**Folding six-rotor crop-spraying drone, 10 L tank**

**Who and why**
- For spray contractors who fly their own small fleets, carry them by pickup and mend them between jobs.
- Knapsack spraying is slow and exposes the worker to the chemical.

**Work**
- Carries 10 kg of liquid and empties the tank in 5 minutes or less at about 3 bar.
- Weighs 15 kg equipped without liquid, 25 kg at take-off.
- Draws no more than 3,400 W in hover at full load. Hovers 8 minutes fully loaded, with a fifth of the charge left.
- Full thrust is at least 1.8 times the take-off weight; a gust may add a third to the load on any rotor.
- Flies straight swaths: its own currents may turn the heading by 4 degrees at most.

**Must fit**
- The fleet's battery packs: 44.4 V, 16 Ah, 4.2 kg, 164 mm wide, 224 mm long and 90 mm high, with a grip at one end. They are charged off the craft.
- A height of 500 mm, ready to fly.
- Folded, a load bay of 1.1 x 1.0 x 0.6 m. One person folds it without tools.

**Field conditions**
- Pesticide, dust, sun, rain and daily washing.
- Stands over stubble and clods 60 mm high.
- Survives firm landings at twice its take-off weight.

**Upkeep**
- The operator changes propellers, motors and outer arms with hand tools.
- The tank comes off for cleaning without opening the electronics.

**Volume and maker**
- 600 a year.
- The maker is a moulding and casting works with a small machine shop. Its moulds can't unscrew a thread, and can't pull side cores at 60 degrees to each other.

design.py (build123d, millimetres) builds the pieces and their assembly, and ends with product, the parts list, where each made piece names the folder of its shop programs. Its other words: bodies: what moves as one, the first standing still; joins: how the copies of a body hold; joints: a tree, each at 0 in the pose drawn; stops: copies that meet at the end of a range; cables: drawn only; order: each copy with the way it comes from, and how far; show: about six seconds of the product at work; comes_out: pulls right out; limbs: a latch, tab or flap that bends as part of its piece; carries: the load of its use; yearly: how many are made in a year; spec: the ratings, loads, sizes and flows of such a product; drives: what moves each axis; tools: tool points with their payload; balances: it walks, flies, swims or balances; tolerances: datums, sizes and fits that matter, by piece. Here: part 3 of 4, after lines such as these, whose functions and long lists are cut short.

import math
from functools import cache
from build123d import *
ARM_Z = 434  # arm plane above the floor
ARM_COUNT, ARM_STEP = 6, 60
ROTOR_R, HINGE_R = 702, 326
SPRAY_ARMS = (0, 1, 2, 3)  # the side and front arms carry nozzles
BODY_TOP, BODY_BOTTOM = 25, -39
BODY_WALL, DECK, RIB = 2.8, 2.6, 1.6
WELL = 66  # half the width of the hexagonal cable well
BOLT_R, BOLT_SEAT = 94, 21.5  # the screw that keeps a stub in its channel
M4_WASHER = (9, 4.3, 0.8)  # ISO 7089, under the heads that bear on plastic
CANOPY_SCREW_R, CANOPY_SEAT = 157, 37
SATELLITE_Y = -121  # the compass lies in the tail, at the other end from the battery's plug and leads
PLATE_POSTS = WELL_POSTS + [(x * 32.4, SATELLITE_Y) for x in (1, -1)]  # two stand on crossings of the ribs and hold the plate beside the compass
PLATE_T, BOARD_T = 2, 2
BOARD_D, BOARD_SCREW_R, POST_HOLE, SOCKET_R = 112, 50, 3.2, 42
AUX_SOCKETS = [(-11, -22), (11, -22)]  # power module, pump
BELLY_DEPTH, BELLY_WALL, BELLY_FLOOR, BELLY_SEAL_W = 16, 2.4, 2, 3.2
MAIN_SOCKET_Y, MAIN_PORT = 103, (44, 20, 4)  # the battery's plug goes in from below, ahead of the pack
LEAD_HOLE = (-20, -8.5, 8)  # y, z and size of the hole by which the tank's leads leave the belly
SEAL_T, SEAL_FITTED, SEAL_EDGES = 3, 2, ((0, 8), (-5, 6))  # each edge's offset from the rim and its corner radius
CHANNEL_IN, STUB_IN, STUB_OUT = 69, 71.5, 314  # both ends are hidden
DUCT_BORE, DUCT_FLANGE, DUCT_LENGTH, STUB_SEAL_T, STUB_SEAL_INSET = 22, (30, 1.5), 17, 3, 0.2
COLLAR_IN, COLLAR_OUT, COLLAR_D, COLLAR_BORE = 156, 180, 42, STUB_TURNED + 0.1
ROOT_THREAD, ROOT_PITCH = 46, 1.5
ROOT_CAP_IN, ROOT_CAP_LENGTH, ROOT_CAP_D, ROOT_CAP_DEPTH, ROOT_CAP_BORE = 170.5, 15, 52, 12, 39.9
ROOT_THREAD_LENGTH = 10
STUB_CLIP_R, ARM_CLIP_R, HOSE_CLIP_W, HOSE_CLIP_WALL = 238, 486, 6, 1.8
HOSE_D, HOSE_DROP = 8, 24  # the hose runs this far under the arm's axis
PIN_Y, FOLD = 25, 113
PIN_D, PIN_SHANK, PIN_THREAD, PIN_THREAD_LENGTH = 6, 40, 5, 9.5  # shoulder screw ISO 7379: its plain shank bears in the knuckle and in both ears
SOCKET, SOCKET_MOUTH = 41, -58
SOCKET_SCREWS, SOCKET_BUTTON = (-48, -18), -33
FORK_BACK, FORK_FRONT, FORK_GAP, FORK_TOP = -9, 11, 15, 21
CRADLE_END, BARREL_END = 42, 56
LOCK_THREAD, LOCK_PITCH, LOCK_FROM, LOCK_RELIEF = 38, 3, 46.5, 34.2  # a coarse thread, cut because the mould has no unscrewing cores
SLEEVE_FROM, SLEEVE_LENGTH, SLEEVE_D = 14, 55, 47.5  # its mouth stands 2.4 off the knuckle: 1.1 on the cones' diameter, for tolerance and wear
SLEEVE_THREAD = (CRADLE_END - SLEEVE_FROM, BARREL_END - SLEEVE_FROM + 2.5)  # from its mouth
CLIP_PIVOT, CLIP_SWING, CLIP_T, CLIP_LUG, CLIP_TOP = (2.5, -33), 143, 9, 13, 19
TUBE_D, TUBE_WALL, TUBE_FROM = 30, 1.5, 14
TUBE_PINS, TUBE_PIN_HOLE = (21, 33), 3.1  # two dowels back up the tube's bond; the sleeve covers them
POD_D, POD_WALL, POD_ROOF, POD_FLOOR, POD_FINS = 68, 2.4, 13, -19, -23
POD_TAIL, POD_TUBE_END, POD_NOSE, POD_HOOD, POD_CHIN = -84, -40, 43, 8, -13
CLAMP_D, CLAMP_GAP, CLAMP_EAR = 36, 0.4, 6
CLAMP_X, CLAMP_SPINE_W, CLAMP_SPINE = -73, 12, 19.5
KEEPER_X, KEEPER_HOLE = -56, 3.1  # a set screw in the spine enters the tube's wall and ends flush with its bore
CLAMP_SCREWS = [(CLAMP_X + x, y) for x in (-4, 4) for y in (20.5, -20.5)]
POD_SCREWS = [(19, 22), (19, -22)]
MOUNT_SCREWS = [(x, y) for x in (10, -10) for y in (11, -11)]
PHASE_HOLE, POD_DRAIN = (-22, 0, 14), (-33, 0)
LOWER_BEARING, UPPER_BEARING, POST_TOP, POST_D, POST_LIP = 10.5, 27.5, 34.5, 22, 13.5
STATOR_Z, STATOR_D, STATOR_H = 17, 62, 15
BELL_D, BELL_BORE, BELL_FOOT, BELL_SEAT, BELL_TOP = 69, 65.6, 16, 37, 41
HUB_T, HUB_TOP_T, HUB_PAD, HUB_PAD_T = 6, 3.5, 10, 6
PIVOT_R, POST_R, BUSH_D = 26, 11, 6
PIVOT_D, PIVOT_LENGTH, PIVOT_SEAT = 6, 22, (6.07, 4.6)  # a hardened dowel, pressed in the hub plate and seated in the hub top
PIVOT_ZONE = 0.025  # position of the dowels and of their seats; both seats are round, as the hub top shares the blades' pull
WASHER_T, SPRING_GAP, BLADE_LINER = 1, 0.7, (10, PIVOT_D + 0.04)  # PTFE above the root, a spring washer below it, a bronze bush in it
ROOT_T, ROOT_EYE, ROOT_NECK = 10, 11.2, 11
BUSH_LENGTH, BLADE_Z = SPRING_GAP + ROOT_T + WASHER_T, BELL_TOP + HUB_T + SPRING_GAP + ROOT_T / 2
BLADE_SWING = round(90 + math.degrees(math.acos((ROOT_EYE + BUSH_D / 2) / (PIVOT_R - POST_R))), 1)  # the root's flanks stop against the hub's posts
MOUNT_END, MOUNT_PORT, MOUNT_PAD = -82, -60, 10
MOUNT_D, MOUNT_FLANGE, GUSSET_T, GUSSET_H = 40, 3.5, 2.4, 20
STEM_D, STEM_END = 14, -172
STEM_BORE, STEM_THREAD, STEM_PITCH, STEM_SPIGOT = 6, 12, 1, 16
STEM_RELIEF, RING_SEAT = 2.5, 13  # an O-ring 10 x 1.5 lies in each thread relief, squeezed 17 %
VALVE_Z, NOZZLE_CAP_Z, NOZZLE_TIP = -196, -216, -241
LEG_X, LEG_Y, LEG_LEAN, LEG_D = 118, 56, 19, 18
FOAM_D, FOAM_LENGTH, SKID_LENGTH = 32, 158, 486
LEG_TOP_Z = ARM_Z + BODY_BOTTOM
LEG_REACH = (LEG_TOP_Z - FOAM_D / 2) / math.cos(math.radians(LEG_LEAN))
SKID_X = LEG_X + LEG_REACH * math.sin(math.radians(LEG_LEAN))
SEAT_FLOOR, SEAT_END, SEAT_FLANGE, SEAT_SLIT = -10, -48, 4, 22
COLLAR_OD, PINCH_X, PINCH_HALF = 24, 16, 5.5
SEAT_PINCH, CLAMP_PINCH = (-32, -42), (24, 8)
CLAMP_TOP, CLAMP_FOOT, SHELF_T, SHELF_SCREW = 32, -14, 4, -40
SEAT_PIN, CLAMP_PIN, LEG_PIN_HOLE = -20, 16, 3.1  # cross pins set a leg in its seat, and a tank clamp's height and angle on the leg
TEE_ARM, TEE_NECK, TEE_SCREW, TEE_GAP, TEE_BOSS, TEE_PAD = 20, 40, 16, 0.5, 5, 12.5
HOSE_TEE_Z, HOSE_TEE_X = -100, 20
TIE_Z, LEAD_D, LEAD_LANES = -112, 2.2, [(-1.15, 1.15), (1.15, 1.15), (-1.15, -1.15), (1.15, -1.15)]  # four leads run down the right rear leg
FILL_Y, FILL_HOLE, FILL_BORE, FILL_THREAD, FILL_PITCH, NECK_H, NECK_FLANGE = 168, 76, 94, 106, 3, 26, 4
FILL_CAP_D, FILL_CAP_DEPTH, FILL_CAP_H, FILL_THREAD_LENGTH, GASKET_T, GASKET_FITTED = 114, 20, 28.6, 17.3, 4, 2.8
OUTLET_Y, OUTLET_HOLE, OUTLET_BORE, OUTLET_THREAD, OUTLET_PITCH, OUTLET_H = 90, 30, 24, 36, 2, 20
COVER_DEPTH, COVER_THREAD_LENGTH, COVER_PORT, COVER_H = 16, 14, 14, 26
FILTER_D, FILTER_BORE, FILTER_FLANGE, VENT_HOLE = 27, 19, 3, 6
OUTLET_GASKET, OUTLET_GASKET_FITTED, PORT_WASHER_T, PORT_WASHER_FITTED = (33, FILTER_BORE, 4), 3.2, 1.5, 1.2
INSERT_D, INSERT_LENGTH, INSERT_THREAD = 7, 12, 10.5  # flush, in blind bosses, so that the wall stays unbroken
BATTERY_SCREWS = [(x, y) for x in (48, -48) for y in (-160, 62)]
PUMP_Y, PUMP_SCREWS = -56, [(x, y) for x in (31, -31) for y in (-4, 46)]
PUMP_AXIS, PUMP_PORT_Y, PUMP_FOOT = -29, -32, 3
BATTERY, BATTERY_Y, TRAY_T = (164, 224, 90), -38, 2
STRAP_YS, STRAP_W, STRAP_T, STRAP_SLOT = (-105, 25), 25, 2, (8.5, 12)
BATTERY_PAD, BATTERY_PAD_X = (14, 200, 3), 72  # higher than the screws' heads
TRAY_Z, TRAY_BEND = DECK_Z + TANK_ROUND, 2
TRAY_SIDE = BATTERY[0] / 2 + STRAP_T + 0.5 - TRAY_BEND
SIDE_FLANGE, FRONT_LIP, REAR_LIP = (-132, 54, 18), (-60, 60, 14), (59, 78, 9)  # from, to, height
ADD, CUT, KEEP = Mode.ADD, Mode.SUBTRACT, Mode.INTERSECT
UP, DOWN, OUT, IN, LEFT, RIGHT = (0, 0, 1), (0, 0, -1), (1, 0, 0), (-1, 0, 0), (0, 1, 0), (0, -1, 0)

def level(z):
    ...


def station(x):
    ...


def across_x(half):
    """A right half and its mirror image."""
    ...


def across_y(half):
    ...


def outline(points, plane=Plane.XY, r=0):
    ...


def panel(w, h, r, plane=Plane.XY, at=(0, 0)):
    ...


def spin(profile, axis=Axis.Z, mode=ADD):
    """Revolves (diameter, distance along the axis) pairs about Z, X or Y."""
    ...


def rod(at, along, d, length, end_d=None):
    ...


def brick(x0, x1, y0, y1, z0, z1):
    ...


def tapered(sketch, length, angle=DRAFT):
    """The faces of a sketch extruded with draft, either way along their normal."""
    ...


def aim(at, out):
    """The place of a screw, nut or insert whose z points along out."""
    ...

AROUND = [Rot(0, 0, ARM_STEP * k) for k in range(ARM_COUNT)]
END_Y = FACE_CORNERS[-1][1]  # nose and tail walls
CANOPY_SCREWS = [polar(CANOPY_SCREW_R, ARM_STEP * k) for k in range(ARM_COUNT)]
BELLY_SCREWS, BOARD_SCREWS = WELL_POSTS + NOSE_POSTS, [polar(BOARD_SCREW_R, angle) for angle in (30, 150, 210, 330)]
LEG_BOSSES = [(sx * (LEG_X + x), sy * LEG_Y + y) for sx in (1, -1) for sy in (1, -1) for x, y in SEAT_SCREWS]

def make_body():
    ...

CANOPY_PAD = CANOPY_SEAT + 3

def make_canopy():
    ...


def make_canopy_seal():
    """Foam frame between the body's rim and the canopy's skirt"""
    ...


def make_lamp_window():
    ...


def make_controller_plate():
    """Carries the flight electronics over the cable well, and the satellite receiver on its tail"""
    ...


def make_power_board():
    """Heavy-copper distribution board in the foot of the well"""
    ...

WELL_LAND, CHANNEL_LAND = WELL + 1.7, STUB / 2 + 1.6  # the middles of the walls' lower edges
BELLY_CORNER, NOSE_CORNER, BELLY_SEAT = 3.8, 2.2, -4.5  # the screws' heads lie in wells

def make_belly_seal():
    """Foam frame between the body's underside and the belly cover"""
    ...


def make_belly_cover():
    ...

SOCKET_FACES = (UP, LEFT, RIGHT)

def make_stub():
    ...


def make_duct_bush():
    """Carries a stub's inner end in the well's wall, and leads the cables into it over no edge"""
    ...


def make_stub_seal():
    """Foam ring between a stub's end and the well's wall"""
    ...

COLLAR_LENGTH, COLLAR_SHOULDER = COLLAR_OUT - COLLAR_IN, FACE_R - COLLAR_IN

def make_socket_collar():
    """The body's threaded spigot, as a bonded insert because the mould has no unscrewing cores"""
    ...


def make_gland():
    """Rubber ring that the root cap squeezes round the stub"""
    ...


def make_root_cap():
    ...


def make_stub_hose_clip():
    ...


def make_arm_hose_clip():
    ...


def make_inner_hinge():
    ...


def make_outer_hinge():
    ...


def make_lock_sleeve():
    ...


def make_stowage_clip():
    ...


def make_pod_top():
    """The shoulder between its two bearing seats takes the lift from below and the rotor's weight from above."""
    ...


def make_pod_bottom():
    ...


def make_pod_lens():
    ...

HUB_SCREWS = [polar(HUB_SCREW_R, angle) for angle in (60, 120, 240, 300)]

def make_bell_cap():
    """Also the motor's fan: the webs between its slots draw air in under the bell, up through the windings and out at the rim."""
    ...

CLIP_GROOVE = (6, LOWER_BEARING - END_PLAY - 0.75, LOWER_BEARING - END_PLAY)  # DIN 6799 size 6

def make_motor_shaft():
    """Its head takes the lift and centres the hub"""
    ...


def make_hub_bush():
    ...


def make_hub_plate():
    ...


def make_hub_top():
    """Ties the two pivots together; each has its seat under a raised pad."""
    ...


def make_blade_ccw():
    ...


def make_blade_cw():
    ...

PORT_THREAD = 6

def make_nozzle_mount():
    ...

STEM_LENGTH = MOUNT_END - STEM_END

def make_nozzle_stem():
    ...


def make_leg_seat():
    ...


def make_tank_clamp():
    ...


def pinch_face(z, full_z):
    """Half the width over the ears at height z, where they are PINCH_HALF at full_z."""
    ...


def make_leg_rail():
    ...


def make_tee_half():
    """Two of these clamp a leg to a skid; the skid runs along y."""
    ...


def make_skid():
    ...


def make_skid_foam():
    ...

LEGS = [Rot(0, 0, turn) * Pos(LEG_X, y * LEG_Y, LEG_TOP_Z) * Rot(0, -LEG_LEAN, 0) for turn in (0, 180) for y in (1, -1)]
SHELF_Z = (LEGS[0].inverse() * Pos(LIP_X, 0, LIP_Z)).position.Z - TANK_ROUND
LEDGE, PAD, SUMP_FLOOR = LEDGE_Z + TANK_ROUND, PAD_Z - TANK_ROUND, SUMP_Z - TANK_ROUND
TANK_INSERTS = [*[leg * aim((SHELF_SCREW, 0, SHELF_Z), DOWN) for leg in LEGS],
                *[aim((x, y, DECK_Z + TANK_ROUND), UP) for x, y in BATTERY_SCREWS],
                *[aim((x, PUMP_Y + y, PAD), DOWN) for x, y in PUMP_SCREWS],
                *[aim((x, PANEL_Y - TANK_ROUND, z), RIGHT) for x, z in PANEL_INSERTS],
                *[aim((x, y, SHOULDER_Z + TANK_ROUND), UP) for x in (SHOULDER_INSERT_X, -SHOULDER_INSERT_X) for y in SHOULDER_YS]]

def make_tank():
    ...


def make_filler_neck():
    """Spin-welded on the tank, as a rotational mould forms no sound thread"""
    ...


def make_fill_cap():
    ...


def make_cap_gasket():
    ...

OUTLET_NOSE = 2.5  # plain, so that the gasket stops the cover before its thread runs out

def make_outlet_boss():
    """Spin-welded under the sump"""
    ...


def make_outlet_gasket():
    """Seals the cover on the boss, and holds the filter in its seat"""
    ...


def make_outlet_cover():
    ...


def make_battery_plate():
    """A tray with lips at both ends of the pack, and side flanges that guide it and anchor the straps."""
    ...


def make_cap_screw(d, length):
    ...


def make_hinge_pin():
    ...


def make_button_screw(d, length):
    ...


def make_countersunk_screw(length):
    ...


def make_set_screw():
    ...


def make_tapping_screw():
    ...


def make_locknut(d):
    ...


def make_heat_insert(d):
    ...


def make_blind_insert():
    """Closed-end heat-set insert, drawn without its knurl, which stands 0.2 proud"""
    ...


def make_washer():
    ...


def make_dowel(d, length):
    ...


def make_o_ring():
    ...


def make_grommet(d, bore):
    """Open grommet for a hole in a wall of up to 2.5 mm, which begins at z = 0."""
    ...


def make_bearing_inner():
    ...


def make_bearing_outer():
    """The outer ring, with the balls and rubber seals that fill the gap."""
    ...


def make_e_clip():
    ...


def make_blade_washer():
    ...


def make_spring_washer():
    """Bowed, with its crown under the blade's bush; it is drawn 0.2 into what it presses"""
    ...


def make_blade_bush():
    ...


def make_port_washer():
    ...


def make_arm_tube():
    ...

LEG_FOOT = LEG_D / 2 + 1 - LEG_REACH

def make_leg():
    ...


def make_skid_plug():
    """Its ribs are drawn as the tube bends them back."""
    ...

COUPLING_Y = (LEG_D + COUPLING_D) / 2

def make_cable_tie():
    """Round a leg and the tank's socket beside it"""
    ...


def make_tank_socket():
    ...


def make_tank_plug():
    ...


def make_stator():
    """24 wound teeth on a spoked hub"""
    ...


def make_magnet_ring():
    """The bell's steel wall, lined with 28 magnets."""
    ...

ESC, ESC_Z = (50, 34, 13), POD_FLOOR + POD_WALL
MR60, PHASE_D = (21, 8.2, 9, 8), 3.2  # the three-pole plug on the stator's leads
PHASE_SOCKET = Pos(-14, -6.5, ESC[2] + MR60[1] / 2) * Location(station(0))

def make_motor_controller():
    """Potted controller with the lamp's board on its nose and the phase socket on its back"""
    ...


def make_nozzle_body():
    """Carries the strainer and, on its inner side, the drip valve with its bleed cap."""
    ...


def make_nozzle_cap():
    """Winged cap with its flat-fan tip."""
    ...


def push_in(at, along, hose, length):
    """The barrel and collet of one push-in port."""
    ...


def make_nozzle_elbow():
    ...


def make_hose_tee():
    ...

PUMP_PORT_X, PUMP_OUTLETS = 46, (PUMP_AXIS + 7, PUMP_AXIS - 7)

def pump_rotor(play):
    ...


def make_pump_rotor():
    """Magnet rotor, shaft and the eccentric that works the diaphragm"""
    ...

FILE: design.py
def make_pump():
    """Hangs by its foot at z = 0; the pressure switch on its head faces the tail."""
    with BuildPart() as pump:
        extrude(panel(76, 66, 5, at=(0, 21)), -PUMP_FOOT)
        add([brick(-14, 14, -12, 50, -12, 0), rod((0, -16, PUMP_AXIS), LEFT, 42, 78)])
        extrude(panel(54, 48, 7, Plane.XZ.offset(14), (0, PUMP_AXIS + 1)), 34)
        add(tapered(outline(across_x([(17, PUMP_AXIS - 23), (26, PUMP_AXIS - 4), (26, PUMP_AXIS + 20)]), Plane.XZ.offset(48), 5), 13, 5))
        add([rod((x, -61, PUMP_AXIS + z), RIGHT, 5, 1.2) for x, z in ((-11, -15), (11, -15), (-17, 10), (17, 10))] + [rod((0, -61, PUMP_AXIS - 4), RIGHT, 14, 1.5)])
        add([rod((-PUMP_PORT_X - 6, PUMP_PORT_Y, PUMP_AXIS), OUT, 12, 2 * PUMP_PORT_X + 12), brick(PUMP_PORT_X - 7, PUMP_PORT_X + 7, PUMP_PORT_Y - 7, PUMP_PORT_Y + 2, PUMP_AXIS - 14, PUMP_AXIS + 14),
             *push_in((-PUMP_PORT_X, PUMP_PORT_Y - 8, PUMP_AXIS), LEFT, 12, 26), *[s for z in PUMP_OUTLETS for s in push_in((PUMP_PORT_X, PUMP_PORT_Y, z), LEFT, HOSE_D, 18)]])
        add([Pos(0, 0, PUMP_AXIS) * pump_rotor(0.4)] + [rod((*at, 0), DOWN, 4.5, PUMP_FOOT) for at in PUMP_SCREWS], mode=CUT)
    return pump.part


METER_Y, METER_LENGTH, METER_FOOT = 21, 54, 2.5
METER_SCREWS, OUTLET_AXIS, OUTLET_LEG = [at for at in PUMP_SCREWS if at[0] < 0], -15, 30


def make_flow_meter():
    """Lies in line with the pump's inlet, and hangs by its foot on two of the pump's screws"""
    top = -PUMP_AXIS - PUMP_FOOT
    with BuildPart() as meter:
        extrude(panel(36, 62, 4, level(top), (3, 0)), -METER_FOOT)
        add([rod((0, 0, top), DOWN, 28, top + 12), *push_in((0, 0, 0), LEFT, 12, METER_LENGTH / 2), *push_in((0, 0, 0), RIGHT, 12, METER_LENGTH / 2)])
        add([rod((0, -METER_LENGTH / 2, 0), LEFT, 8, METER_LENGTH)] + [rod((x + PUMP_PORT_X, y - METER_Y, top), DOWN, 4.5, METER_FOOT) for x, y in METER_SCREWS], mode=CUT)
    return meter.part


def make_outlet_elbow():
    knee = (0, 0, OUTLET_AXIS)
    with BuildPart() as elbow:
        add([rod((0, 0, 0), UP, COVER_PORT, 9), rod((0, 0, 0), DOWN, 20, 5), rod((0, 0, 0), DOWN, 17.6, 9 - OUTLET_AXIS), *push_in(knee, RIGHT, 12, OUTLET_LEG)])
        add([rod((0, 0, 9), DOWN, 9, 13.5 - OUTLET_AXIS), rod(knee, RIGHT, 8, OUTLET_LEG)], mode=CUT)
    return elbow.part


def make_vent_valve():
    """Duckbill that lets air in and no liquid out; z = 0 is the top of the cap"""
    with BuildPart() as valve:
        spin([(3, 1), (9, 1), (9, 0), (VENT_HOLE + 0.4, 0), (VENT_HOLE + 0.4, -2.5), (7.4, -2.5), (5.6, -4.5), (1.6, -11), (0, -11), (0, -9.5), (3, -4.5)])
    return valve.part


def make_battery_pad():
    with BuildPart() as pad:
        extrude(panel(*BATTERY_PAD[:2], 1), BATTERY_PAD[2])
    return pad.part


def make_filter():
    """A thimble of mesh between ribs"""
    with BuildPart() as thimble:
        spin([(FILTER_BORE, 0), (FILTER_D, 0), (FILTER_D, FILTER_FLANGE), (23, FILTER_FLANGE), (21, 45), (0, 45), (0, 44), (FILTER_BORE, 44)])
        with BuildSketch(level(8)), PolarLocations(10, 6):
            Rectangle(6, 6)
        extrude(amount=33, mode=CUT)
    return thimble.part


def make_battery():
    """Smart pack; its tail end has the button, four charge lamps and the handle."""
    w, l, h = BATTERY
    tail = Plane.XZ.offset(l / 2)
    with BuildPart() as pack:
        extrude(panel(w, h, 6, tail, (0, h / 2)), -l)
        extrude([panel(62, 9, 1, tail, (-24, 62)).face(), panel(15, 76, 1, tail, (36, h / 2)).face()], -1.5, mode=CUT)
        extrude(outline(across_x([(32, 10), (16, 30)]), tail, 2).moved(Pos(-8, 0)), -5, mode=CUT)  # room for the fingers
        add([rod((-44, -l / 2, 78), RIGHT, 9, 2)] + [rod((-28 + 10 * k, -l / 2, 78), RIGHT, 4, 1) for k in range(4)])
        extrude(panel(14, 26, 5, tail, (67, 62)), 5)
        grip = [(58, -l / 2 - 56), (72, -l / 2 - 34), (80, -l / 2 + 1)]
        with BuildSketch(level(30)):
            add(outline(across_x(grip)))
            add(outline(across_x([(58, -l / 2 - 27), (69, -l / 2)])), mode=CUT)
        extrude(amount=12)
        with BuildSketch(level(42)):
            with Locations((0, -l / 2 - 47)), GridLocations(11, 1, 3, 1):
                SlotOverall(12, 5, rotation=90)
            for side in (1, -1):
                with Locations(*[(side * (26 + 11 * k), -l / 2 - 42) for k in range(3)]):
                    SlotOverall(24, 4, rotation=90 + side * 35)
        extrude(amount=-4, mode=CUT)
    return pack.part


def make_strap():
    """Hook-and-loop band over the battery; each end passes out through a flange's slot and is turned back on itself."""
    side, top = BATTERY[0] / 2, BATTERY[2] + TRAY_T + BATTERY_PAD[2]
    outside, low, high = TRAY_SIDE + TRAY_BEND + TRAY_T, STRAP_SLOT[1], SIDE_FLANGE[2]
    turned_back = [(side, low - STRAP_T), (outside + STRAP_T, low - STRAP_T), (outside + STRAP_T, high + 1), (side + 2 * STRAP_T, high + 6), (side + 2 * STRAP_T, 60), (side, 60)]
    with BuildPart() as strap:
        with BuildSketch(Plane.XZ):
            for grow, mode in ((STRAP_T, ADD), (0, CUT)):
                with BuildSketch(mode=mode) as edge:
                    Polygon(*across_x([(side + grow, low), (side + grow, top + grow)]), align=None)
                    fillet(edge.vertices().group_by(Axis.Y)[-1], 6 + grow)
            for s in (1, -1):
                Polygon(*[(s * x, z) for x, z in turned_back][::s], align=None)
                Polygon(*[(s * x, z) for x, z in ((side + STRAP_T, low), (outside, low), (outside, high), (side + STRAP_T, high + 3))][::s], align=None, mode=CUT)
        extrude(amount=STRAP_W / 2, both=True)
    return strap.part


# Flight electronics on the controller plate: size, place
FLIGHT_CONTROLLER, POWER_MODULE, RECEIVER, CAN_HUB = ((46, 70, 17), (0, 4)), ((30, 54, 14), (-45, 4)), ((28, 44, 12), (45, 4)), ((36, 22, 10), (0, -74))
SATELLITE_D, STATUS_LAMP = 50, ((26, 10, 21), (0, 10.5 - END_Y))


def make_module(size):
    w, l, h = size
    with BuildPart() as case:
        extrude(panel(w, l, 3), h)
        chamfer(case.edges().group_by(Axis.Z)[-1], 1)
        if w > 27:
            extrude([panel(w - 10, 1.6, 0.5, level(h), (0, 4 * k)).face() for k in range(-1, 2)], -0.8, mode=CUT)
    return case.part


SIGNAL_LANES, SIGNAL_Z, SIGNAL_PLUG = (10, 6, -6, -10, -2, 2, 14, 18, -14), 10, (7.6, 2.8, 5, 6)  # six throttles, pump, flow meter and CAN bus
SIGNAL_PORTS = [Pos(x, -FLIGHT_CONTROLLER[0][1] / 2, SIGNAL_Z) * Location(Plane(origin=(0, 0, 0), x_dir=UP, z_dir=RIGHT)) for x in SIGNAL_LANES]


def make_signal_plug():
    w, t, nose, grip = SIGNAL_PLUG
    with BuildPart() as plug:
        extrude(keyed(w, t, -nose), nose + grip, UP)
    return plug.part


def make_flight_controller():
    """With a row of keyed sockets in its tail"""
    plug = make_signal_plug()
    with BuildPart() as case:
        add(make_module(FLIGHT_CONTROLLER[0]))
        add([at * plug for at in SIGNAL_PORTS], mode=CUT)
    return case.part


def make_satellite_receiver():
    with BuildPart() as puck:
        spin([(0, 0), (48, 0), (SATELLITE_D, 3), (SATELLITE_D, 9), (42, 14), (0, 14)])
    return puck.part


XT60, XT30 = (15.6, 8.2, 8, 8), (10.2, 5.2, 6, 6)  # width, thickness, socket's and plug's length
MAIN_MOUTH, MAIN_NOSE, MAIN_GRIP = -24, 15, 26


def keyed(w, t, z=0):
    return outline(across_y([(-w / 2, t / 2), (w / 2 - t / 3, t / 2), (w / 2, t / 6)]), level(z))


def make_socket(w, t, length, _):
    with BuildPart() as socket:
        extrude(keyed(w, t), length)
        extrude(keyed(w - 2, t - 2, length), -0.7 * length, mode=CUT)
    return socket.part


def make_plug(w, t, length, grip):
    with BuildPart() as plug:
        extrude(keyed(w, t, length), grip)
        extrude(keyed(w - 2, t - 2, length), -0.65 * length)
    return plug.part


def main_nose():
    return extrude(keyed(MAIN_PORT[0] - 4, MAIN_PORT[1] - 4, MAIN_MOUTH), MAIN_NOSE, UP, mode=Mode.PRIVATE)


def make_main_socket():
    """Its flange lies on the belly cover's floor, and its back, at z = 0, under a rib of the body; its leads leave by the side"""
    w, t, r = MAIN_PORT
    with BuildPart() as socket:
        extrude(panel(w, t, r), MAIN_MOUTH)
        extrude(panel(w + 4, t + 4, r + 2, level(BELLY_FLOOR - BELLY_DEPTH)), 2)
        add(main_nose(), mode=CUT)
    return socket.part


def make_battery_plug():
    with BuildPart() as plug:
        extrude(panel(*MAIN_PORT, level(MAIN_MOUTH)), -MAIN_GRIP)
        add(main_nose())
    return plug.part


# ================================================================ places
CENTRE = Pos(0, 0, ARM_Z)
ARMS = [CENTRE * turn for turn in AROUND]
HINGES = [arm * Pos(HINGE_R, 0, 0) for arm in ARMS]
PODS = [arm * Pos(ROTOR_R, 0, 0) for arm in ARMS]
NOZZLES = [PODS[k] for k in SPRAY_ARMS]
HUBS = [pod * Rot(0, 0, 90) for pod in PODS]
BLADES = [[hub * Rot(0, 0, turn) * Pos(PIVOT_R, 0, BLADE_Z) for turn in (0, 180)] for hub in HUBS]
BEARINGS = [pod * Pos(0, 0, z) for pod in PODS for z in (UPPER_BEARING, LOWER_BEARING)]
CLAMPS = [leg * Pos(0, 0, SHELF_Z) for leg in LEGS]
TEES = [leg * Pos(0, 0, -LEG_REACH) for leg in LEGS]
OUTER_SIDE = (1, -1, 1, -1)  # which way along a leg's y its pinch screws' heads lie
FRONT_LEGS = (0, 3)
HOSE_TEES = [LEGS[k] * Pos(0, 0, HOSE_TEE_Z) * Rot(0, 0, 90 * OUTER_SIDE[k]) for k in FRONT_LEGS]
SKID_ENDS = [aim((x * SKID_X, y * SKID_LENGTH / 2, FOAM_D / 2), (0, y, 0)) for x in (1, -1) for y in (1, -1)]
BELLY_COVER = CENTRE * Pos(0, 0, BODY_BOTTOM)
BOARD_TOP = BODY_BOTTOM + BOARD_T
# The bevelled end of an XT60 or XT30 is its minus pole, and stands over the board's minus pad
ARM_SOCKETS = [arm * Pos(SOCKET_R, 0, BOARD_TOP) * Rot(0, 0, -90) for arm in ARMS]
AUX_PLACES = [CENTRE * Pos(*at, BOARD_TOP) for at in AUX_SOCKETS]
MAIN_SOCKET = BELLY_COVER * Pos(0, MAIN_SOCKET_Y)
LEAD_WAY = BELLY_COVER * Pos(WELL_LAND - BELLY_WALL / 2 - 0.05, *LEAD_HOLE[:2]) * Location(station(0))
COUPLING = LEGS[1] * Pos(0, COUPLING_Y, TIE_Z - 10)
PLATE = CENTRE * Pos(0, 0, BODY_TOP + PLATE_T)
CONTROLLER = PLATE * Pos(*FLIGHT_CONTROLLER[1])
PUMP = Pos(0, PUMP_Y, PAD)
METER = PUMP * Pos(-PUMP_PORT_X, METER_Y, PUMP_AXIS)
OUTLET = Pos(0, OUTLET_Y, SUMP_FLOOR - OUTLET_H)
COVER = OUTLET * Pos(0, 0, COVER_DEPTH - OUTLET_GASKET_FITTED) * Rot(180, 0, 0)
OUTLET_ELBOW = OUTLET * Pos(0, 0, COVER_DEPTH - OUTLET_GASKET_FITTED - COVER_H - PORT_WASHER_FITTED) * Rot(0, 0, -35)
NECK = Pos(0, FILL_Y, LEDGE)
FILL_CAP = NECK * Pos(0, 0, NECK_H + GASKET_FITTED - FILL_CAP_DEPTH)
PACK = Pos(0, BATTERY_Y, TRAY_Z + TRAY_T + BATTERY_PAD[2])
ON_WASHER = Pos(0, 0, M4_WASHER[2])


def pinch(z, full_z, side):
    return aim((PINCH_X, side * pinch_face(z, full_z), z), (0, side, 0))


if __name__ == "__main__":
    stub, collar, gland, root_cap, stub_clip, arm_clip = make_stub(), make_socket_collar(), make_gland(), make_root_cap(), make_stub_hose_clip(), make_arm_hose_clip()
    inner_hinge, outer_hinge, hinge_pin, sleeve, stowage_clip, arm_tube = make_inner_hinge(), make_outer_hinge(), make_hinge_pin(), make_lock_sleeve(), make_stowage_clip(), make_arm_tube()
    pod_top, pod_bottom, lens, esc, stator, magnet_ring = make_pod_top(), make_pod_bottom(), make_pod_lens(), make_motor_controller(), make_stator(), make_magnet_ring()
    bell_cap, shaft, grommet, inner_ring, outer_ring, e_clip = make_bell_cap(), make_motor_shaft(), make_grommet(PHASE_HOLE[2], 10.6), make_bearing_inner(), make_bearing_outer(), make_e_clip()
    hub_plate, hub_top, bush, blade_ccw, blade_cw = make_hub_plate(), make_hub_top(), make_hub_bush(), make_blade_ccw(), make_blade_cw()
    slip_washer, spring_washer, blade_bush, washer, o_ring, battery_pad = make_blade_washer(), make_spring_washer(), make_blade_bush(), make_washer(), make_o_ring(), make_battery_pad()
    duct_bush, stub_seal, set_screw, tapping_screw, phase_plug, signal_plug = make_duct_bush(), make_stub_seal(), make_set_screw(), make_tapping_screw(), make_plug(*MR60), make_signal_plug()
    mount, stem, nozzle_body, nozzle_cap, elbow, hose_tee = make_nozzle_mount(), make_nozzle_stem(), make_nozzle_body(), make_nozzle_cap(), make_nozzle_elbow(), make_hose_tee()
    seat, leg_tube, clamp, rail, tee_half, skid, foam, skid_plug = make_leg_seat(), make_leg(), make_tank_clamp(), make_leg_rail(), make_tee_half(), make_skid(), make_skid_foam(), make_skid_plug()
    strap, blind_insert, insert_m3, insert_m4 = make_strap(), make_blind_insert(), make_heat_insert(3), make_heat_insert(4)
    arm_socket, arm_plug, aux_socket, aux_plug = make_socket(*XT60), make_plug(*XT60), make_socket(*XT30), make_plug(*XT30)
    cap_screw, button, countersunk, nut, dowel = cache(make_cap_screw), cache(make_button_screw), cache(make_countersunk_screw), cache(make_locknut), cache(make_dowel)

    assembly = Compound(children=[
        CENTRE * make_body(),  # Body-1
        CENTRE * make_canopy(),  # Canopy-1
        CENTRE * Pos(0, 0, BODY_TOP) * make_canopy_seal(),  # Canopy seal-1
        *[CENTRE * Pos(*at, CANOPY_SEAT) * insert_m3 for at in CANOPY_SCREWS],  # Top insert
        *[CENTRE * Pos(*at, BODY_TOP) * insert_m3 for at in PLATE_POSTS],  # Top insert
        *[CENTRE * aim((*at, BODY_BOTTOM), DOWN) * insert_m3 for at in BELLY_SCREWS],  # Belly insert
        *[CENTRE * aim((*at, BODY_BOTTOM), DOWN) * insert_m4 for at in LEG_BOSSES],  # Seat insert
        *[CENTRE * Pos(*at, CANOPY_PAD) * button(3, 8) for at in CANOPY_SCREWS],  # Canopy screw
        CENTRE * Pos(0, BODY_WALL - 0.2 - END_Y, 0) * Rot(90, 0, 0) * make_lamp_window(),  # Lamp window-1
        CENTRE * Pos(*STATUS_LAMP[1], DECK / 2) * make_module(STATUS_LAMP[0]),  # Status lamp-1
        CENTRE * Pos(0, 0, BODY_TOP) * make_controller_plate(),  # Controller plate-1
        *[PLATE * Pos(*at) * button(3, 8) for at in PLATE_POSTS],  # Plate screw
        CONTROLLER * make_flight_controller(),  # Flight controller-1
        *[CONTROLLER * at * signal_plug for at in SIGNAL_PORTS],  # Signal plug
        PLATE * Pos(*POWER_MODULE[1]) * make_module(POWER_MODULE[0]),  # Power module-1
        PLATE * Pos(*RECEIVER[1]) * make_module(RECEIVER[0]),  # Receiver-1
        PLATE * Pos(*CAN_HUB[1]) * make_module(CAN_HUB[0]),  # CAN hub-1
        PLATE * Pos(0, SATELLITE_Y) * make_satellite_receiver(),  # Satellite receiver-1
        BELLY_COVER * make_power_board(),  # Power board-1
        *[BELLY_COVER * Pos(*at, BOARD_T) * tapping_screw for at in BOARD_SCREWS],  # Board screw
        *[at * arm_socket for at in ARM_SOCKETS],  # Arm socket
        *[at * arm_plug for at in ARM_SOCKETS],  # Arm plug
        *[at * Rot(0, 0, 180) * aux_socket for at in AUX_PLACES],  # Aux socket
        *[at * Rot(0, 0, 180) * aux_plug for at in AUX_PLACES],  # Aux plug
        MAIN_SOCKET * make_main_socket(),  # Main socket-1
        MAIN_SOCKET * make_battery_plug(),  # Battery plug-1
        BELLY_COVER * make_belly_cover(),  # Belly cover-1
        BELLY_COVER * Pos(0, 0, -SEAL_T) * make_belly_seal(),  # Belly seal-1
        LEAD_WAY * make_grommet(LEAD_HOLE[2], 5.5),  # Belly grommet-1
        *[BELLY_COVER * aim((*at, BELLY_SEAT), DOWN) * cap_screw(3, 10) for at in BELLY_SCREWS],  # Belly screw

        *[arm * Location(station(COLLAR_IN)) * collar for arm in ARMS],  # Socket collar
        *[arm * stub for arm in ARMS],  # Stub
        *[arm * Pos(BOLT_R, 0, BOLT_SEAT) * washer for arm in ARMS],  # Stub washer
        *[arm * Pos(BOLT_R, 0, BOLT_SEAT) * ON_WASHER * button(4, 10) for arm in ARMS],  # Stub bolt
        *[arm * Location(station(STUB_IN - (STUB_SEAL_T + SEAL_FITTED) / 2)) * stub_seal for arm in ARMS],  # Stub seal
        *[arm * Location(station(WELL)) * duct_bush for arm in ARMS],  # Duct bush
        *[arm * Location(station(COLLAR_OUT)) * gland for arm in ARMS],  # Gland
        *[arm * Location(station(ROOT_CAP_IN)) * root_cap for arm in ARMS],  # Root cap
        *[arm * Location(station(STUB_CLIP_R)) * stub_clip for arm in ARMS],  # Stub hose clip
        *[hinge * inner_hinge for hinge in HINGES],  # Inner hinge
        *[hinge * aim(Vector(x, 0, 0) + Vector(out) * SOCKET / 2, out) * button(3, 8) for hinge in HINGES for out in SOCKET_FACES for x in SOCKET_SCREWS],  # Hinge screw
        *[hinge * Pos(*CLIP_PIVOT) * stowage_clip for hinge in HINGES],  # Stowage clip
        *[hinge * Pos(*CLIP_PIVOT, CLIP_TOP) * cap_screw(3, 45) for hinge in HINGES],  # Clip pin
        *[hinge * aim((*CLIP_PIVOT, -CLIP_TOP), DOWN) * nut(3) for hinge in HINGES],  # Clip nut
        *[hinge * Pos(0, PIN_Y, FORK_TOP) * hinge_pin for hinge in HINGES],  # Hinge pin
        *[hinge * aim((0, PIN_Y, -FORK_TOP), DOWN) * nut(PIN_THREAD) for hinge in HINGES],  # Hinge nut
        *[hinge * outer_hinge for hinge in HINGES],  # Outer hinge
        *[hinge * Pos(TUBE_FROM, 0, 0) * arm_tube for hinge in HINGES],  # Arm tube
        *[hinge * aim((x, TUBE_D / 2 - TUBE_WALL, 0), LEFT) * dowel(3, 6) for hinge in HINGES for x in TUBE_PINS],  # Tube pin
        *[hinge * Location(station(SLEEVE_FROM)) * sleeve for hinge in HINGES],  # Lock sleeve
        *[arm * Location(station(ARM_CLIP_R)) * arm_clip for arm in ARMS],  # Arm hose clip

        *[pod * pod_top for pod in PODS],  # Pod top
        *[pod * pod_bottom for pod in PODS],  # Pod bottom
        *[pod * Pos(*at, CLAMP_EAR) * cap_screw(3, 12) for pod in PODS for at in CLAMP_SCREWS],  # Pod clamp screw
        *[pod * Pos(KEEPER_X, 0, CLAMP_SPINE) * set_screw for pod in PODS],  # Pod keeper screw
        *[pod * aim((*at, POD_FINS), DOWN) * cap_screw(3, 30) for pod in PODS for at in POD_SCREWS],  # Pod screw
        *[pod * Location(station(POD_NOSE - 2.5)) * lens for pod in PODS],  # Pod lens
        *[pod * Pos(0, 0, ESC_Z) * esc for pod in PODS],  # Motor controller
        *[pod * Pos(0, 0, ESC_Z) * PHASE_SOCKET * phase_plug for pod in PODS],  # Phase plug
        *[pod * Pos(0, 0, STATOR_Z) * stator for pod in PODS],  # Stator
        *[at * outer_ring for at in BEARINGS],  # Bearing outer ring
        *[at * inner_ring for at in BEARINGS],  # Bearing inner ring
        *[pod * Pos(*PHASE_HOLE[:2], LOWER_BEARING) * grommet for pod in PODS],  # Phase grommet
        *[pod * magnet_ring for pod in PODS],  # Magnet ring
        *[hub * bell_cap for hub in HUBS],  # Bell cap
        *[pod * shaft for pod in PODS],  # Motor shaft
        *[pod * Pos(0, 0, CLIP_GROOVE[1] + 0.03) * e_clip for pod in PODS],  # Shaft clip
        *[hub * Pos(0, 0, BELL_TOP) * hub_plate for hub in HUBS],  # Hub plate
        *[hub * Pos(*at, BELL_TOP + HUB_T) * countersunk(12) for hub in HUBS for at in HUB_SCREWS],  # Hub screw
        *[hub * Pos(x, 0, BELL_TOP + HUB_T) * bush for hub in HUBS for x in (POST_R, -POST_R)],  # Hub bush
        *[hub * Pos(x, 0, BELL_TOP) * dowel(PIVOT_D, PIVOT_LENGTH) for hub in HUBS for x in (PIVOT_R, -PIVOT_R)],  # Blade pin
        *[at * Pos(0, 0, -ROOT_T / 2 - SPRING_GAP) * spring_washer for pair in BLADES for at in pair],  # Lower blade washer
        *[at * Pos(0, 0, ROOT_T / 2) * slip_washer for pair in BLADES for at in pair],  # Upper blade washer
        *[at * Pos(0, 0, -ROOT_T / 2) * blade_bush for pair in BLADES for at in pair],  # Blade bush
        *[at * blade_ccw for pair in BLADES[0::2] for at in pair],  # Blade CCW
        *[at * blade_cw for pair in BLADES[1::2] for at in pair],  # Blade CW
        *[hub * Pos(0, 0, BELL_TOP + HUB_T + BUSH_LENGTH) * hub_top for hub in HUBS],  # Hub top
        *[hub * Pos(x, 0, BELL_TOP + HUB_T + BUSH_LENGTH + HUB_TOP_T) * button(4, 20) for hub in HUBS for x in (POST_R, -POST_R)],  # Blade screw

        *[pod * Pos(0, 0, POD_FINS) * mount for pod in NOZZLES],  # Nozzle mount
        *[pod * aim((*at, POD_FINS - MOUNT_FLANGE), DOWN) * cap_screw(3, 8) for pod in NOZZLES for at in MOUNT_SCREWS],  # Mount screw
        *[pod * Pos(-MOUNT_PAD, 0, MOUNT_PORT) * elbow for pod in NOZZLES],  # Nozzle elbow
        *[pod * Pos(0, 0, STEM_END) * stem for pod in NOZZLES],  # Nozzle stem
        *[pod * Pos(0, 0, z) * o_ring for pod in NOZZLES for z in (MOUNT_END + STEM_RELIEF / 2, STEM_END - STEM_RELIEF / 2)],  # Stem ring
        *[pod * nozzle_body for pod in NOZZLES],  # Nozzle body
        *[pod * nozzle_cap for pod in NOZZLES],  # Nozzle cap

        *[leg * seat for leg in LEGS],  # Leg seat
        *[aim((*at, LEG_TOP_Z - SEAT_FLANGE), DOWN) * washer for at in LEG_BOSSES],  # Seat washer
        *[aim((*at, LEG_TOP_Z - SEAT_FLANGE), DOWN) * ON_WASHER * cap_screw(4, 12) for at in LEG_BOSSES],  # Seat screw

        *[leg * pinch(z, SEAT_PINCH[1], side) * cap_screw(3, 16) for leg, side in zip(LEGS, OUTER_SIDE) for z in SEAT_PINCH],  # Seat pinch screw
        *[leg * pinch(z, SEAT_PINCH[1], -side) * nut(3) for leg, side in zip(LEGS, OUTER_SIDE) for z in SEAT_PINCH],  # Seat pinch nut
        *[leg * Pos(0, 0, LEG_FOOT) * leg_tube for leg in LEGS],  # Leg
        *[leg * aim((0, -COLLAR_OD / 2, z), LEFT) * dowel(3, COLLAR_OD) for leg in LEGS for z in (SEAT_PIN, SHELF_Z + CLAMP_PIN)],  # Leg pin
        *[at * hose_tee for at in HOSE_TEES],  # Hose tee
        LEGS[1] * Pos(0, 0, TIE_Z) * make_cable_tie(),  # Cable tie-1
        COUPLING * make_tank_socket(),  # Tank socket-1
        COUPLING * make_tank_plug(),  # Tank plug-1
        *[at * clamp for at in CLAMPS],  # Tank clamp
        *[at * pinch(z, CLAMP_PINCH[0], side) * washer for at, side in zip(CLAMPS, OUTER_SIDE) for z in CLAMP_PINCH],  # Clamp washer
        *[at * pinch(z, CLAMP_PINCH[0], side) * ON_WASHER * cap_screw(4, 20) for at, side in zip(CLAMPS, OUTER_SIDE) for z in CLAMP_PINCH],  # Clamp screw
        *[at * pinch(CLAMP_PINCH[0], CLAMP_PINCH[0], -side) * washer for at, side in zip(CLAMPS, OUTER_SIDE)],  # Clamp nut washer
        *[at * pinch(CLAMP_PINCH[0], CLAMP_PINCH[0], -side) * ON_WASHER * nut(4) for at, side in zip(CLAMPS, OUTER_SIDE)],  # Clamp nut
        *[at * Pos(PINCH_X, -LEG_Y, CLAMP_PINCH[1]) * rail for at in CLAMPS[0::2]],  # Leg rail
        *[at * Rot(0, 0, turn) * tee_half for at in TEES for turn in (0, 180)],  # Tee half
        *[at * aim((TEE_BOSS, y * TEE_SCREW, TEE_SCREW), OUT) * cap_screw(3, 16) for at in TEES for y in (1, -1)],  # Tee screw
        *[at * aim((-TEE_BOSS, y * TEE_SCREW, TEE_SCREW), IN) * nut(3) for at in TEES for y in (1, -1)],  # Tee nut
        *[at * aim((TEE_PAD, 0, 0), OUT) * cap_screw(3, 30) for at in TEES],  # Skid screw
        *[at * aim((-TEE_PAD, 0, 0), IN) * nut(3) for at in TEES],  # Skid nut
        *[at * Pos(0, -LEG_Y, 0) * skid for at in TEES[0::2]],  # Skid
        *[end * Pos(0, 0, -FOAM_LENGTH) * foam for end in SKID_ENDS],  # Skid foam
        *[end * skid_plug for end in SKID_ENDS],  # Skid plug

        make_tank(),  # Tank-1
        *[at * blind_insert for at in TANK_INSERTS],  # Tank insert
        *[at * aim((SHELF_SCREW, 0, -SHELF_T), DOWN) * washer for at in CLAMPS],  # Tank washer
        *[at * aim((SHELF_SCREW, 0, -SHELF_T), DOWN) * ON_WASHER * cap_screw(4, 12) for at in CLAMPS],  # Tank screw
        NECK * make_filler_neck(),  # Filler neck-1
        NECK * Pos(0, 0, NECK_H + GASKET_FITTED - GASKET_T) * make_cap_gasket(),  # Cap gasket-1
        FILL_CAP * make_fill_cap(),  # Fill cap-1
        FILL_CAP * Pos(0, 0, FILL_CAP_H) * make_vent_valve(),  # Vent valve-1
        OUTLET * make_outlet_boss(),  # Outlet boss-1
        OUTLET * make_filter(),  # Filter-1
        OUTLET * Pos(0, 0, -(OUTLET_GASKET[2] + OUTLET_GASKET_FITTED) / 2) * make_outlet_gasket(),  # Outlet gasket-1
        COVER * make_outlet_cover(),  # Outlet cover-1
        OUTLET_ELBOW * Pos(0, 0, (PORT_WASHER_FITTED - PORT_WASHER_T) / 2) * make_port_washer(),  # Port washer-1
        OUTLET_ELBOW * make_outlet_elbow(),  # Outlet elbow-1
        METER * make_flow_meter(),  # Flow meter-1
        PUMP * make_pump(),  # Pump-1
        PUMP * Pos(0, 0, PUMP_AXIS) * make_pump_rotor(),  # Pump rotor-1
        *[PUMP * aim((*at, -PUMP_FOOT - METER_FOOT * (at in METER_SCREWS)), DOWN) * cap_screw(4, 12) for at in PUMP_SCREWS],  # Pump screw
        Pos(0, 0, TRAY_Z) * make_battery_plate(),  # Battery plate-1
        *[Pos(*at, TRAY_Z + TRAY_T) * button(4, 10) for at in BATTERY_SCREWS],  # Battery plate screw
        *[Pos(x, BATTERY_Y, TRAY_Z + TRAY_T) * battery_pad for x in (BATTERY_PAD_X, -BATTERY_PAD_X)],  # Battery pad
        PACK * make_battery(),  # Battery-1
        *[Pos(0, y, TRAY_Z) * strap for y in STRAP_YS],  # Strap
    ])


# ================================================================ product
def point(place, *at):
    return [round(v, 2) for v in (place * Pos(*at)).position]


def way(place, direction):
    return [round(v, 4) for v in (place * Pos(*direction)).position - place.position]


def one(name, k=0):
    return f"{name}-{k + 1}"


def some(name, count, k=0):
    """The copies of the k-th set, where a set has count of them."""
    return [one(name, k * count + i) for i in range(count)]


def blade(k, i):
    return one("Blade CW" if k % 2 else "Blade CCW", k // 2 * 2 + i)


def put(copies, direction, travel, place=Location()):
    return {"put": [copies] if isinstance(copies, str) else copies, "from": way(place, direction), "travel": travel}


def made(name, material, finish, **more):
    return {name: {"folder": name.lower().replace(" ", "_"), "material": material, "finish": finish, **more}}


def bought(name, what, material, finish, grams, **more):
    return {name: {"bought": what, "material": material, "finish": finish, "grams": grams, **more}}


def pivot_tolerances(face_z, bore_z, size):
    """A hub piece's two pivot bores, held from the face that the posts stand on and from each other."""
    bores = [[x, 0, bore_z] for x in (PIVOT_R, -PIVOT_R)]
    return {"general": "ISO 2768-mK", "datums": [[POST_R, BUSH_D / 2, face_z], *bores], "features": [{"at": at, "size": size, "position": PIVOT_ZONE} for at in bores]}


def thread(male, d, pitch, start, end):
    return {"male": male, "d": d, "pitch": pitch, "from": start, "to": end}


NYLON, BLACK, CAST, CARBON, RUBBER = "PA6-GF30", "#232325 plastic", "#29292b paint", "#1e1e20 plastic", "black rubber"
ANODISED, GREY_ANODISED = "#2c2c2f paint", "#454548 paint"
ALUMINIUM, GREEN, YELLOW = "aluminium 6061-T6", "#14b019 plastic", "#f0b820 plastic"
MOTOR, PUMP_UNIT = "frameless outrunner motor 6215 180 KV 44.4 V 2000 W", "brushless motor 44.4 V 150 W with diaphragm pump head 5 L/min 0.35 MPa, driver, push-in inlet and twin outlet, IP67"
STANDARD = {"INSERT M3x6": ["Top insert", "Belly insert"], "INSERT M4x8": ["Seat insert"], "ISO7380 M3x8": ["Canopy screw", "Plate screw", "Hinge screw"],
            "ISO7380 M4x10": ["Stub bolt", "Battery plate screw"], "ISO7380 M4x20": ["Blade screw"], "ISO2338 3x6": ["Tube pin"], "ISO2338 3x24": ["Leg pin"], "ISO10642 M3x12": ["Hub screw"],
            "ISO4762 M3x8": ["Mount screw"], "ISO4762 M3x10": ["Belly screw"], "ISO4762 M3x12": ["Pod clamp screw"], "ISO4762 M3x16": ["Seat pinch screw", "Tee screw"],
            "ISO4762 M3x30": ["Pod screw", "Skid screw"], "ISO4026 M3x6": ["Pod keeper screw"], "ISO4762 M3x45": ["Clip pin"], "TAPPING 2.9x9.5": ["Board screw"],
            "ISO4762 M4x12": ["Seat screw", "Tank screw", "Pump screw"], "ISO4762 M4x20": ["Clamp screw"],
            "ISO10511 M3": ["Clip nut", "Seat pinch nut", "Tee nut", "Skid nut"], "ISO10511 M4": ["Clamp nut"],
            "ISO7040 M5": ["Hinge nut"], "DIN6799 6": ["Shaft clip"],
            "ISO7089 M4": ["Stub washer", "Seat washer", "Clamp washer", "Clamp nut washer", "Tank washer"], "ORING 10x1.5": ["Stem ring"]}

PIECES = {
    **made("Body", NYLON, BLACK), **made("Canopy", "ASA", GREEN), **made("Canopy seal", "foam", RUBBER), **made("Lamp window", "acrylic", "#b9bcbe plastic"),
    **made("Controller plate", "phenolic laminate", BLACK),
    **made("Power board", "FR4", "green"), **made("Belly cover", NYLON, BLACK), **made("Belly seal", "foam", RUBBER),
    **made("Socket collar", ALUMINIUM, ANODISED, threads=[thread(True, ROOT_THREAD, ROOT_PITCH, [0, 0, COLLAR_SHOULDER], [0, 0, COLLAR_LENGTH])]),
    **made("Stub", "aluminium 6063-T6", GREY_ANODISED), **made("Gland", "rubber EPDM", RUBBER), **made("Stub seal", "foam", RUBBER), **made("Duct bush", ALUMINIUM, ANODISED),
    **made("Root cap", NYLON, BLACK, threads=[thread(False, ROOT_THREAD, ROOT_PITCH, [0, 0, 0], [0, 0, ROOT_THREAD_LENGTH])]),
    **made("Stub hose clip", "TPE", BLACK), **made("Arm hose clip", "TPE", BLACK),
    **made("Inner hinge", NYLON, BLACK), **made("Stowage clip", NYLON, BLACK),
    **made("Outer hinge", NYLON, BLACK, threads=[thread(True, LOCK_THREAD, LOCK_PITCH, [LOCK_FROM, 0, 0], [BARREL_END, 0, 0])]),
    **made("Lock sleeve", NYLON, BLACK, threads=[thread(False, LOCK_THREAD, LOCK_PITCH, *[[0, 0, z] for z in SLEEVE_THREAD])]),
    **made("Pod top", "aluminium A380", CAST), **made("Pod bottom", "aluminium A380", CAST), **made("Pod lens", "PC", "#5fb04e plastic"),
    **made("Bell cap", ALUMINIUM, ANODISED), **made("Motor shaft", "stainless steel 303", "stainless steel"),
    **made("Hub plate", ALUMINIUM, ANODISED), **made("Hub top", ALUMINIUM, ANODISED), **made("Hub bush", "stainless steel 304", "stainless steel"),
    **made("Blade CCW", NYLON, "#303032 plastic"), **made("Blade CW", NYLON, "#303032 plastic"), **made("Nozzle mount", NYLON, BLACK),
    **made("Nozzle stem", ALUMINIUM, ANODISED, threads=[thread(True, STEM_THREAD, STEM_PITCH, [0, 0, z + s * STEM_RELIEF], [0, 0, z + s * STEM_SPIGOT]) for z, s in ((0, -1), (STEM_LENGTH, 1))]),
    **made("Leg seat", NYLON, BLACK), **made("Tank clamp", NYLON, BLACK), **made("Leg rail", ALUMINIUM, ANODISED), **made("Tee half", NYLON, BLACK),
    **made("Skid", ALUMINIUM, ANODISED), **made("Skid foam", "foam", RUBBER), **made("Tank", "HDPE", "#f2f2f0 plastic"),
    **made("Filler neck", "HDPE", BLACK, threads=[thread(True, FILL_THREAD, FILL_PITCH, [0, 0, NECK_FLANGE + 6], [0, 0, NECK_H])]),
    **made("Fill cap", "PP", BLACK, threads=[thread(False, FILL_THREAD, FILL_PITCH, [0, 0, 0], [0, 0, FILL_THREAD_LENGTH])]), **made("Cap gasket", "foam", RUBBER),
    **made("Outlet boss", "HDPE", "#f2f2f0 plastic", threads=[thread(True, OUTLET_THREAD, OUTLET_PITCH, [0, 0, OUTLET_NOSE], [0, 0, OUTLET_H - 8])]),
    **made("Outlet cover", "PP", BLACK, threads=[thread(False, OUTLET_THREAD, OUTLET_PITCH, [0, 0, 0], [0, 0, COVER_THREAD_LENGTH])]),
    **made("Outlet gasket", "rubber EPDM", RUBBER), **made("Battery plate", "aluminium 5052-H32", ANODISED),
    **{name: {"bought": size, **({"finish": "stainless steel"} if size.startswith("ISO") else {})} for size, names in STANDARD.items() for name in names},
    **bought("Hinge pin", "stainless shoulder screw ISO 7379 6 x 40, M5, A2-70", "stainless steel 304", "stainless steel", 13,
             threads=[thread(True, PIN_THREAD, 0.8, [0, 0, -PIN_SHANK], [0, 0, -PIN_SHANK - PIN_THREAD_LENGTH])]),
    **bought("Arm tube", "woven carbon fibre tube 30 x 27, cut and drilled to order", "carbon fibre", CARBON, 67),
    **bought("Leg", "woven carbon fibre tube 18 x 15, cut and drilled to order", "carbon fibre", CARBON, 46),
    **bought("Skid plug", "ribbed tube plug 18 with a domed head", "LDPE", BLACK, 3),
    **bought("Stator", MOTOR, "steel", "copper", 215), **bought("Magnet ring", MOTOR, "steel", ANODISED, 90),
    **bought("Bearing outer ring", "BEARING 688-2RS", "steel", "steel", 4.1), **bought("Bearing inner ring", "BEARING 688-2RS", "steel", "steel", 1.5),  # rubber-sealed against washing
    **bought("Motor controller", "potted FOC motor controller 80 A 44.4 V with navigation lamp 1 W and MR60 phase socket", "epoxy", "#3a3f44 plastic", 64), **bought("Phase plug", "MR60 three-pole plug 60 A", "PA6", YELLOW, 4),
    **bought("Lower blade washer", "curved spring washer 6.4 x 12 x 0.3, free height 1.1", "stainless spring steel 301", "stainless steel", 0.2, flexible=True),
    **bought("Upper blade washer", "PTFE washer 6.2 x 15 x 1", "PTFE", BLACK, 0.3), **bought("Blade bush", "plain bronze bush 6 x 10 x 10", "phosphor bronze", "bronze", 4.4),
    **bought("Blade pin", "hardened stainless dowel pin ISO 8734 6 m6 x 22", "stainless steel 420", "stainless steel", 4.8),
    **bought("Phase grommet", "open grommet for a 14 mm hole", "rubber EPDM", RUBBER, 0.5), **bought("Belly grommet", "open grommet for an 8 mm hole", "rubber EPDM", RUBBER, 0.2),
    **bought("Cable tie", "cable tie 3.6 mm", "PA6", BLACK, 0.4, flexible=True), **bought("Battery pad", "self-adhesive rubber strip 14 x 3, cut to length", "rubber EPDM", RUBBER, 10),
    **bought("Vent valve", "duckbill valve for a 6 mm hole", "silicone", RUBBER, 0.3), **bought("Port washer", "EPDM sealing washer 14 x 20 x 1.5", "rubber EPDM", RUBBER, 0.3),
    **bought("Nozzle elbow", "push-in 45 degree swivel elbow, M6 with its seal ring to 8 mm hose", "acetal (POM)", "#26284a plastic", 7, threads=[thread(True, PORT_THREAD, 1, [0, 0, 0], [6, 0, 0])]),
    **bought("Nozzle body", "spray nozzle body with strainer, drip valve and bleed cap", "acetal (POM)", BLACK, 24,
             threads=[thread(False, STEM_THREAD, STEM_PITCH, [0, 0, STEM_END - STEM_RELIEF], [0, 0, STEM_END - STEM_SPIGOT - 1.5]), thread(True, 16, 1.5, [0, 0, NOZZLE_CAP_Z + 2], [0, 0, NOZZLE_CAP_Z - 8])]),
    **bought("Nozzle cap", "nozzle cap with gasket and flat-fan tip 110-015", "acetal (POM)", GREEN, 7, threads=[thread(False, 16, 1.5, [0, 0, NOZZLE_CAP_Z], [0, 0, NOZZLE_CAP_Z - 9])]),
    **bought("Hose tee", "push-in tee for 8 mm hose with a clip for 18 mm tube", "acetal (POM)", BLACK, 14),
    **bought("Tank insert", "closed-end heat-set insert M4, knurled, 7 x 12", "stainless steel 304", "stainless steel", 2.6, threads=[thread(False, 4, 0.7, [0, 0, 0], [0, 0, -INSERT_THREAD])]),
    **bought("Filter", "suction strainer 50 mesh", "PP", "#2a5fc0 plastic", 5),
    **bought("Outlet elbow", "push-in swivel elbow, M14 x 1.5 to 12 mm hose", "acetal (POM)", BLACK, 16, threads=[thread(True, COVER_PORT, 1.5, [0, 0, 0], [0, 0, 9])]),
    **bought("Flow meter", "turbine flow meter 5 V 0.3 to 6 L/min, with a foot and two push-in ports for 12 mm hose", "acetal (POM)", BLACK, 45),
    **bought("Pump", PUMP_UNIT, "PA6-GF30", BLACK, 318), **bought("Pump rotor", PUMP_UNIT, "steel", "steel", 70),
    **bought("Battery", "smart lithium-polymer battery 12S 44.4 V 16 Ah 20C in a hard case, with fuse, protection board, thermistor and CAN data lead", "ABS", "#1a1a1c plastic", 4200),  # charged off the craft
    **bought("Strap", "hook-and-loop battery strap 25 mm", "fabric", "#101010 fabric", 14),
    **bought("Flight controller", "agricultural flight controller 5 V 3 W with gyros and barometer", "aluminium", "#3a3f44 paint", 90),
    **bought("Power module", "power module 11 to 60 V in, 5 V 3 A out, with voltage sensing", "aluminium", "#3a3f44 paint", 45),
    **bought("Receiver", "radio receiver 2.4 GHz 5 V 1 W", "ABS", BLACK, 20), **bought("CAN hub", "CAN hub 5 V 0.2 W", "ABS", BLACK, 15),
    **bought("Satellite receiver", "GNSS receiver with compass 5 V 1 W", "ABS", "white plastic", 45), **bought("Status lamp", "LED status lamp 5 V 0.5 W", "PC", "white plastic", 12),
    **bought("Arm socket", "XT60 socket 60 A", "PA6", YELLOW, 4), **bought("Arm plug", "XT60 plug 60 A", "PA6", YELLOW, 4),
    **bought("Aux socket", "XT30 socket 30 A", "PA6", YELLOW, 1), **bought("Aux plug", "XT30 plug 30 A", "PA6", YELLOW, 1),
    **bought("Main socket", "flanged right-angle socket 180 A, 300 A for 10 s, with four data pins", "PA6", BLACK, 38), **bought("Battery plug", "anti-spark plug 180 A, 300 A for 10 s, with four data pins", "PA6", BLACK, 42),
    **bought("Tank socket", "sealed inline socket, 8 poles 5 A, IP67", "PA6", BLACK, 7), **bought("Tank plug", "sealed inline plug, 8 poles 5 A, IP67", "PA6", BLACK, 7),
    **bought("Signal plug", "keyed signal plug 1 A", "PA6", BLACK, 0.3),
}

SIX = range(ARM_COUNT)
SLEEVE_TRAVEL = 45
UNLOCKED, BLADE_STOWED, CAP_OFF = SLEEVE_TRAVEL / LOCK_PITCH * 360, 88, 6 * 360


def arm_bodies(k):
    n = k + 1
    nozzle = [one(name, k) for name in ("Nozzle mount", "Nozzle elbow", "Nozzle stem", "Nozzle body", "Nozzle cap")] + some("Mount screw", 4, k) + some("Stem ring", 2, k) if k in SPRAY_ARMS else []
    return {f"arm {n}": [one(name, k) for name in ("Outer hinge", "Arm tube", "Arm hose clip", "Pod top", "Pod bottom", "Pod keeper screw", "Pod lens", "Motor controller", "Phase plug", "Stator", "Phase grommet")]
            + some("Tube pin", 2, k) + some("Pod clamp screw", 4, k) + some("Pod screw", 2, k) + some("Bearing outer ring", 2, k) + nozzle,
            f"sleeve {n}": [one("Lock sleeve", k)], f"clip {n}": [one("Stowage clip", k)],
            f"bell {n}": [one(name, k) for name in ("Magnet ring", "Bell cap", "Motor shaft", "Shaft clip", "Hub plate", "Hub top")] + some("Bearing inner ring", 2, k)
            + some("Hub screw", 4, k) + some("Hub bush", 2, k) + some("Blade pin", 2, k) + some("Blade screw", 2, k) + some("Lower blade washer", 2, k) + some("Upper blade washer", 2, k),
            **{f"blade {n}{side}": [blade(k, i), one("Blade bush", 2 * k + i)] for i, side in enumerate("ab")}}


def stowed(k):
    """Sleeve run back and both blades laid along the tube."""
    return {f"lock {k + 1}": UNLOCKED, f"blade {k + 1}a": BLADE_STOWED, f"blade {k + 1}b": -BLADE_STOWED}


def arm_joints(k):
    n, ahead = k + 1, (k + 1) % ARM_COUNT
    return [{"name": f"fold {n}", "type": "hinge", "on": "frame", "moves": f"arm {n}", "at": point(HINGES[k], 0, PIN_Y, 0), "axis": UP, "range": [0, FOLD],
             "after": {**stowed(k), **stowed(ahead), f"fold {ahead + 1}": 75}},  # the arms fold together into a ring
            {"name": f"lock {n}", "type": "screw", "pitch": LOCK_PITCH, "on": f"arm {n}", "moves": f"sleeve {n}", "at": point(HINGES[k], LOCK_FROM, 0, 0), "axis": way(ARMS[k], OUT),
             "range": [0, UNLOCKED], "comes_out": True},
            {"name": f"clip {n}", "type": "hinge", "on": "frame", "moves": f"clip {n}", "at": point(HINGES[k], *CLIP_PIVOT, 0), "axis": UP, "range": [0, CLIP_SWING],
             "holds_by": [one("Stowage clip", k), one("Clip pin", k)]},
            {"name": f"rotor {n}", "type": "hinge", "on": f"arm {n}", "moves": f"bell {n}", "at": point(PODS[k], 0, 0, UPPER_BEARING), "axis": DOWN if k % 2 else UP},
            *[{"name": f"blade {n}{side}", "type": "hinge", "on": f"bell {n}", "moves": f"blade {n}{side}", "at": point(BLADES[k][i], 0, 0, 0), "axis": UP, "range": [-BLADE_SWING, BLADE_SWING],
               "holds_by": [one("Lower blade washer", 2 * k + i), blade(k, i)]}
              for i, side in enumerate("ab")]]


def arm_stops(k):
    n = k + 1
    return [*[{"joint": f"fold {n}", "at": at, "between": [one("Outer hinge", k), one("Inner hinge", k)]} for at in (0, FOLD)],
            *[{"joint": f"clip {n}", "at": at, "between": [one("Stowage clip", k), one("Inner hinge", k)]} for at in (0, CLIP_SWING)],
            *[{"joint": f"blade {n}{side}", "at": at, "between": [blade(k, i), one("Hub bush", 2 * k + i)]} for i, side in enumerate("ab") for at in (-BLADE_SWING, BLADE_SWING)]]


ARM_JOINS = [("Stub hose clip", "Stub", "press"), ("Arm hose clip", "Arm tube", "press"), ("Duct bush", "Stub", "glue"), ("Stub", "Inner hinge", "glue"), ("Arm tube", "Outer hinge", "glue"),
             ("Phase grommet", "Pod top", "press"),  # the pod's halves clamp the tube by their four screws, and the keeper clocks them
             ("Pod lens", "Pod bottom", "glue"), ("Motor controller", "Pod bottom", "glue"), ("Stator", "Pod top", "glue"), ("Magnet ring", "Bell cap", "glue"), ("Motor shaft", "Bell cap", "press"),
             ("Arm plug", "Arm socket", "press"), ("Phase plug", "Motor controller", "press")]
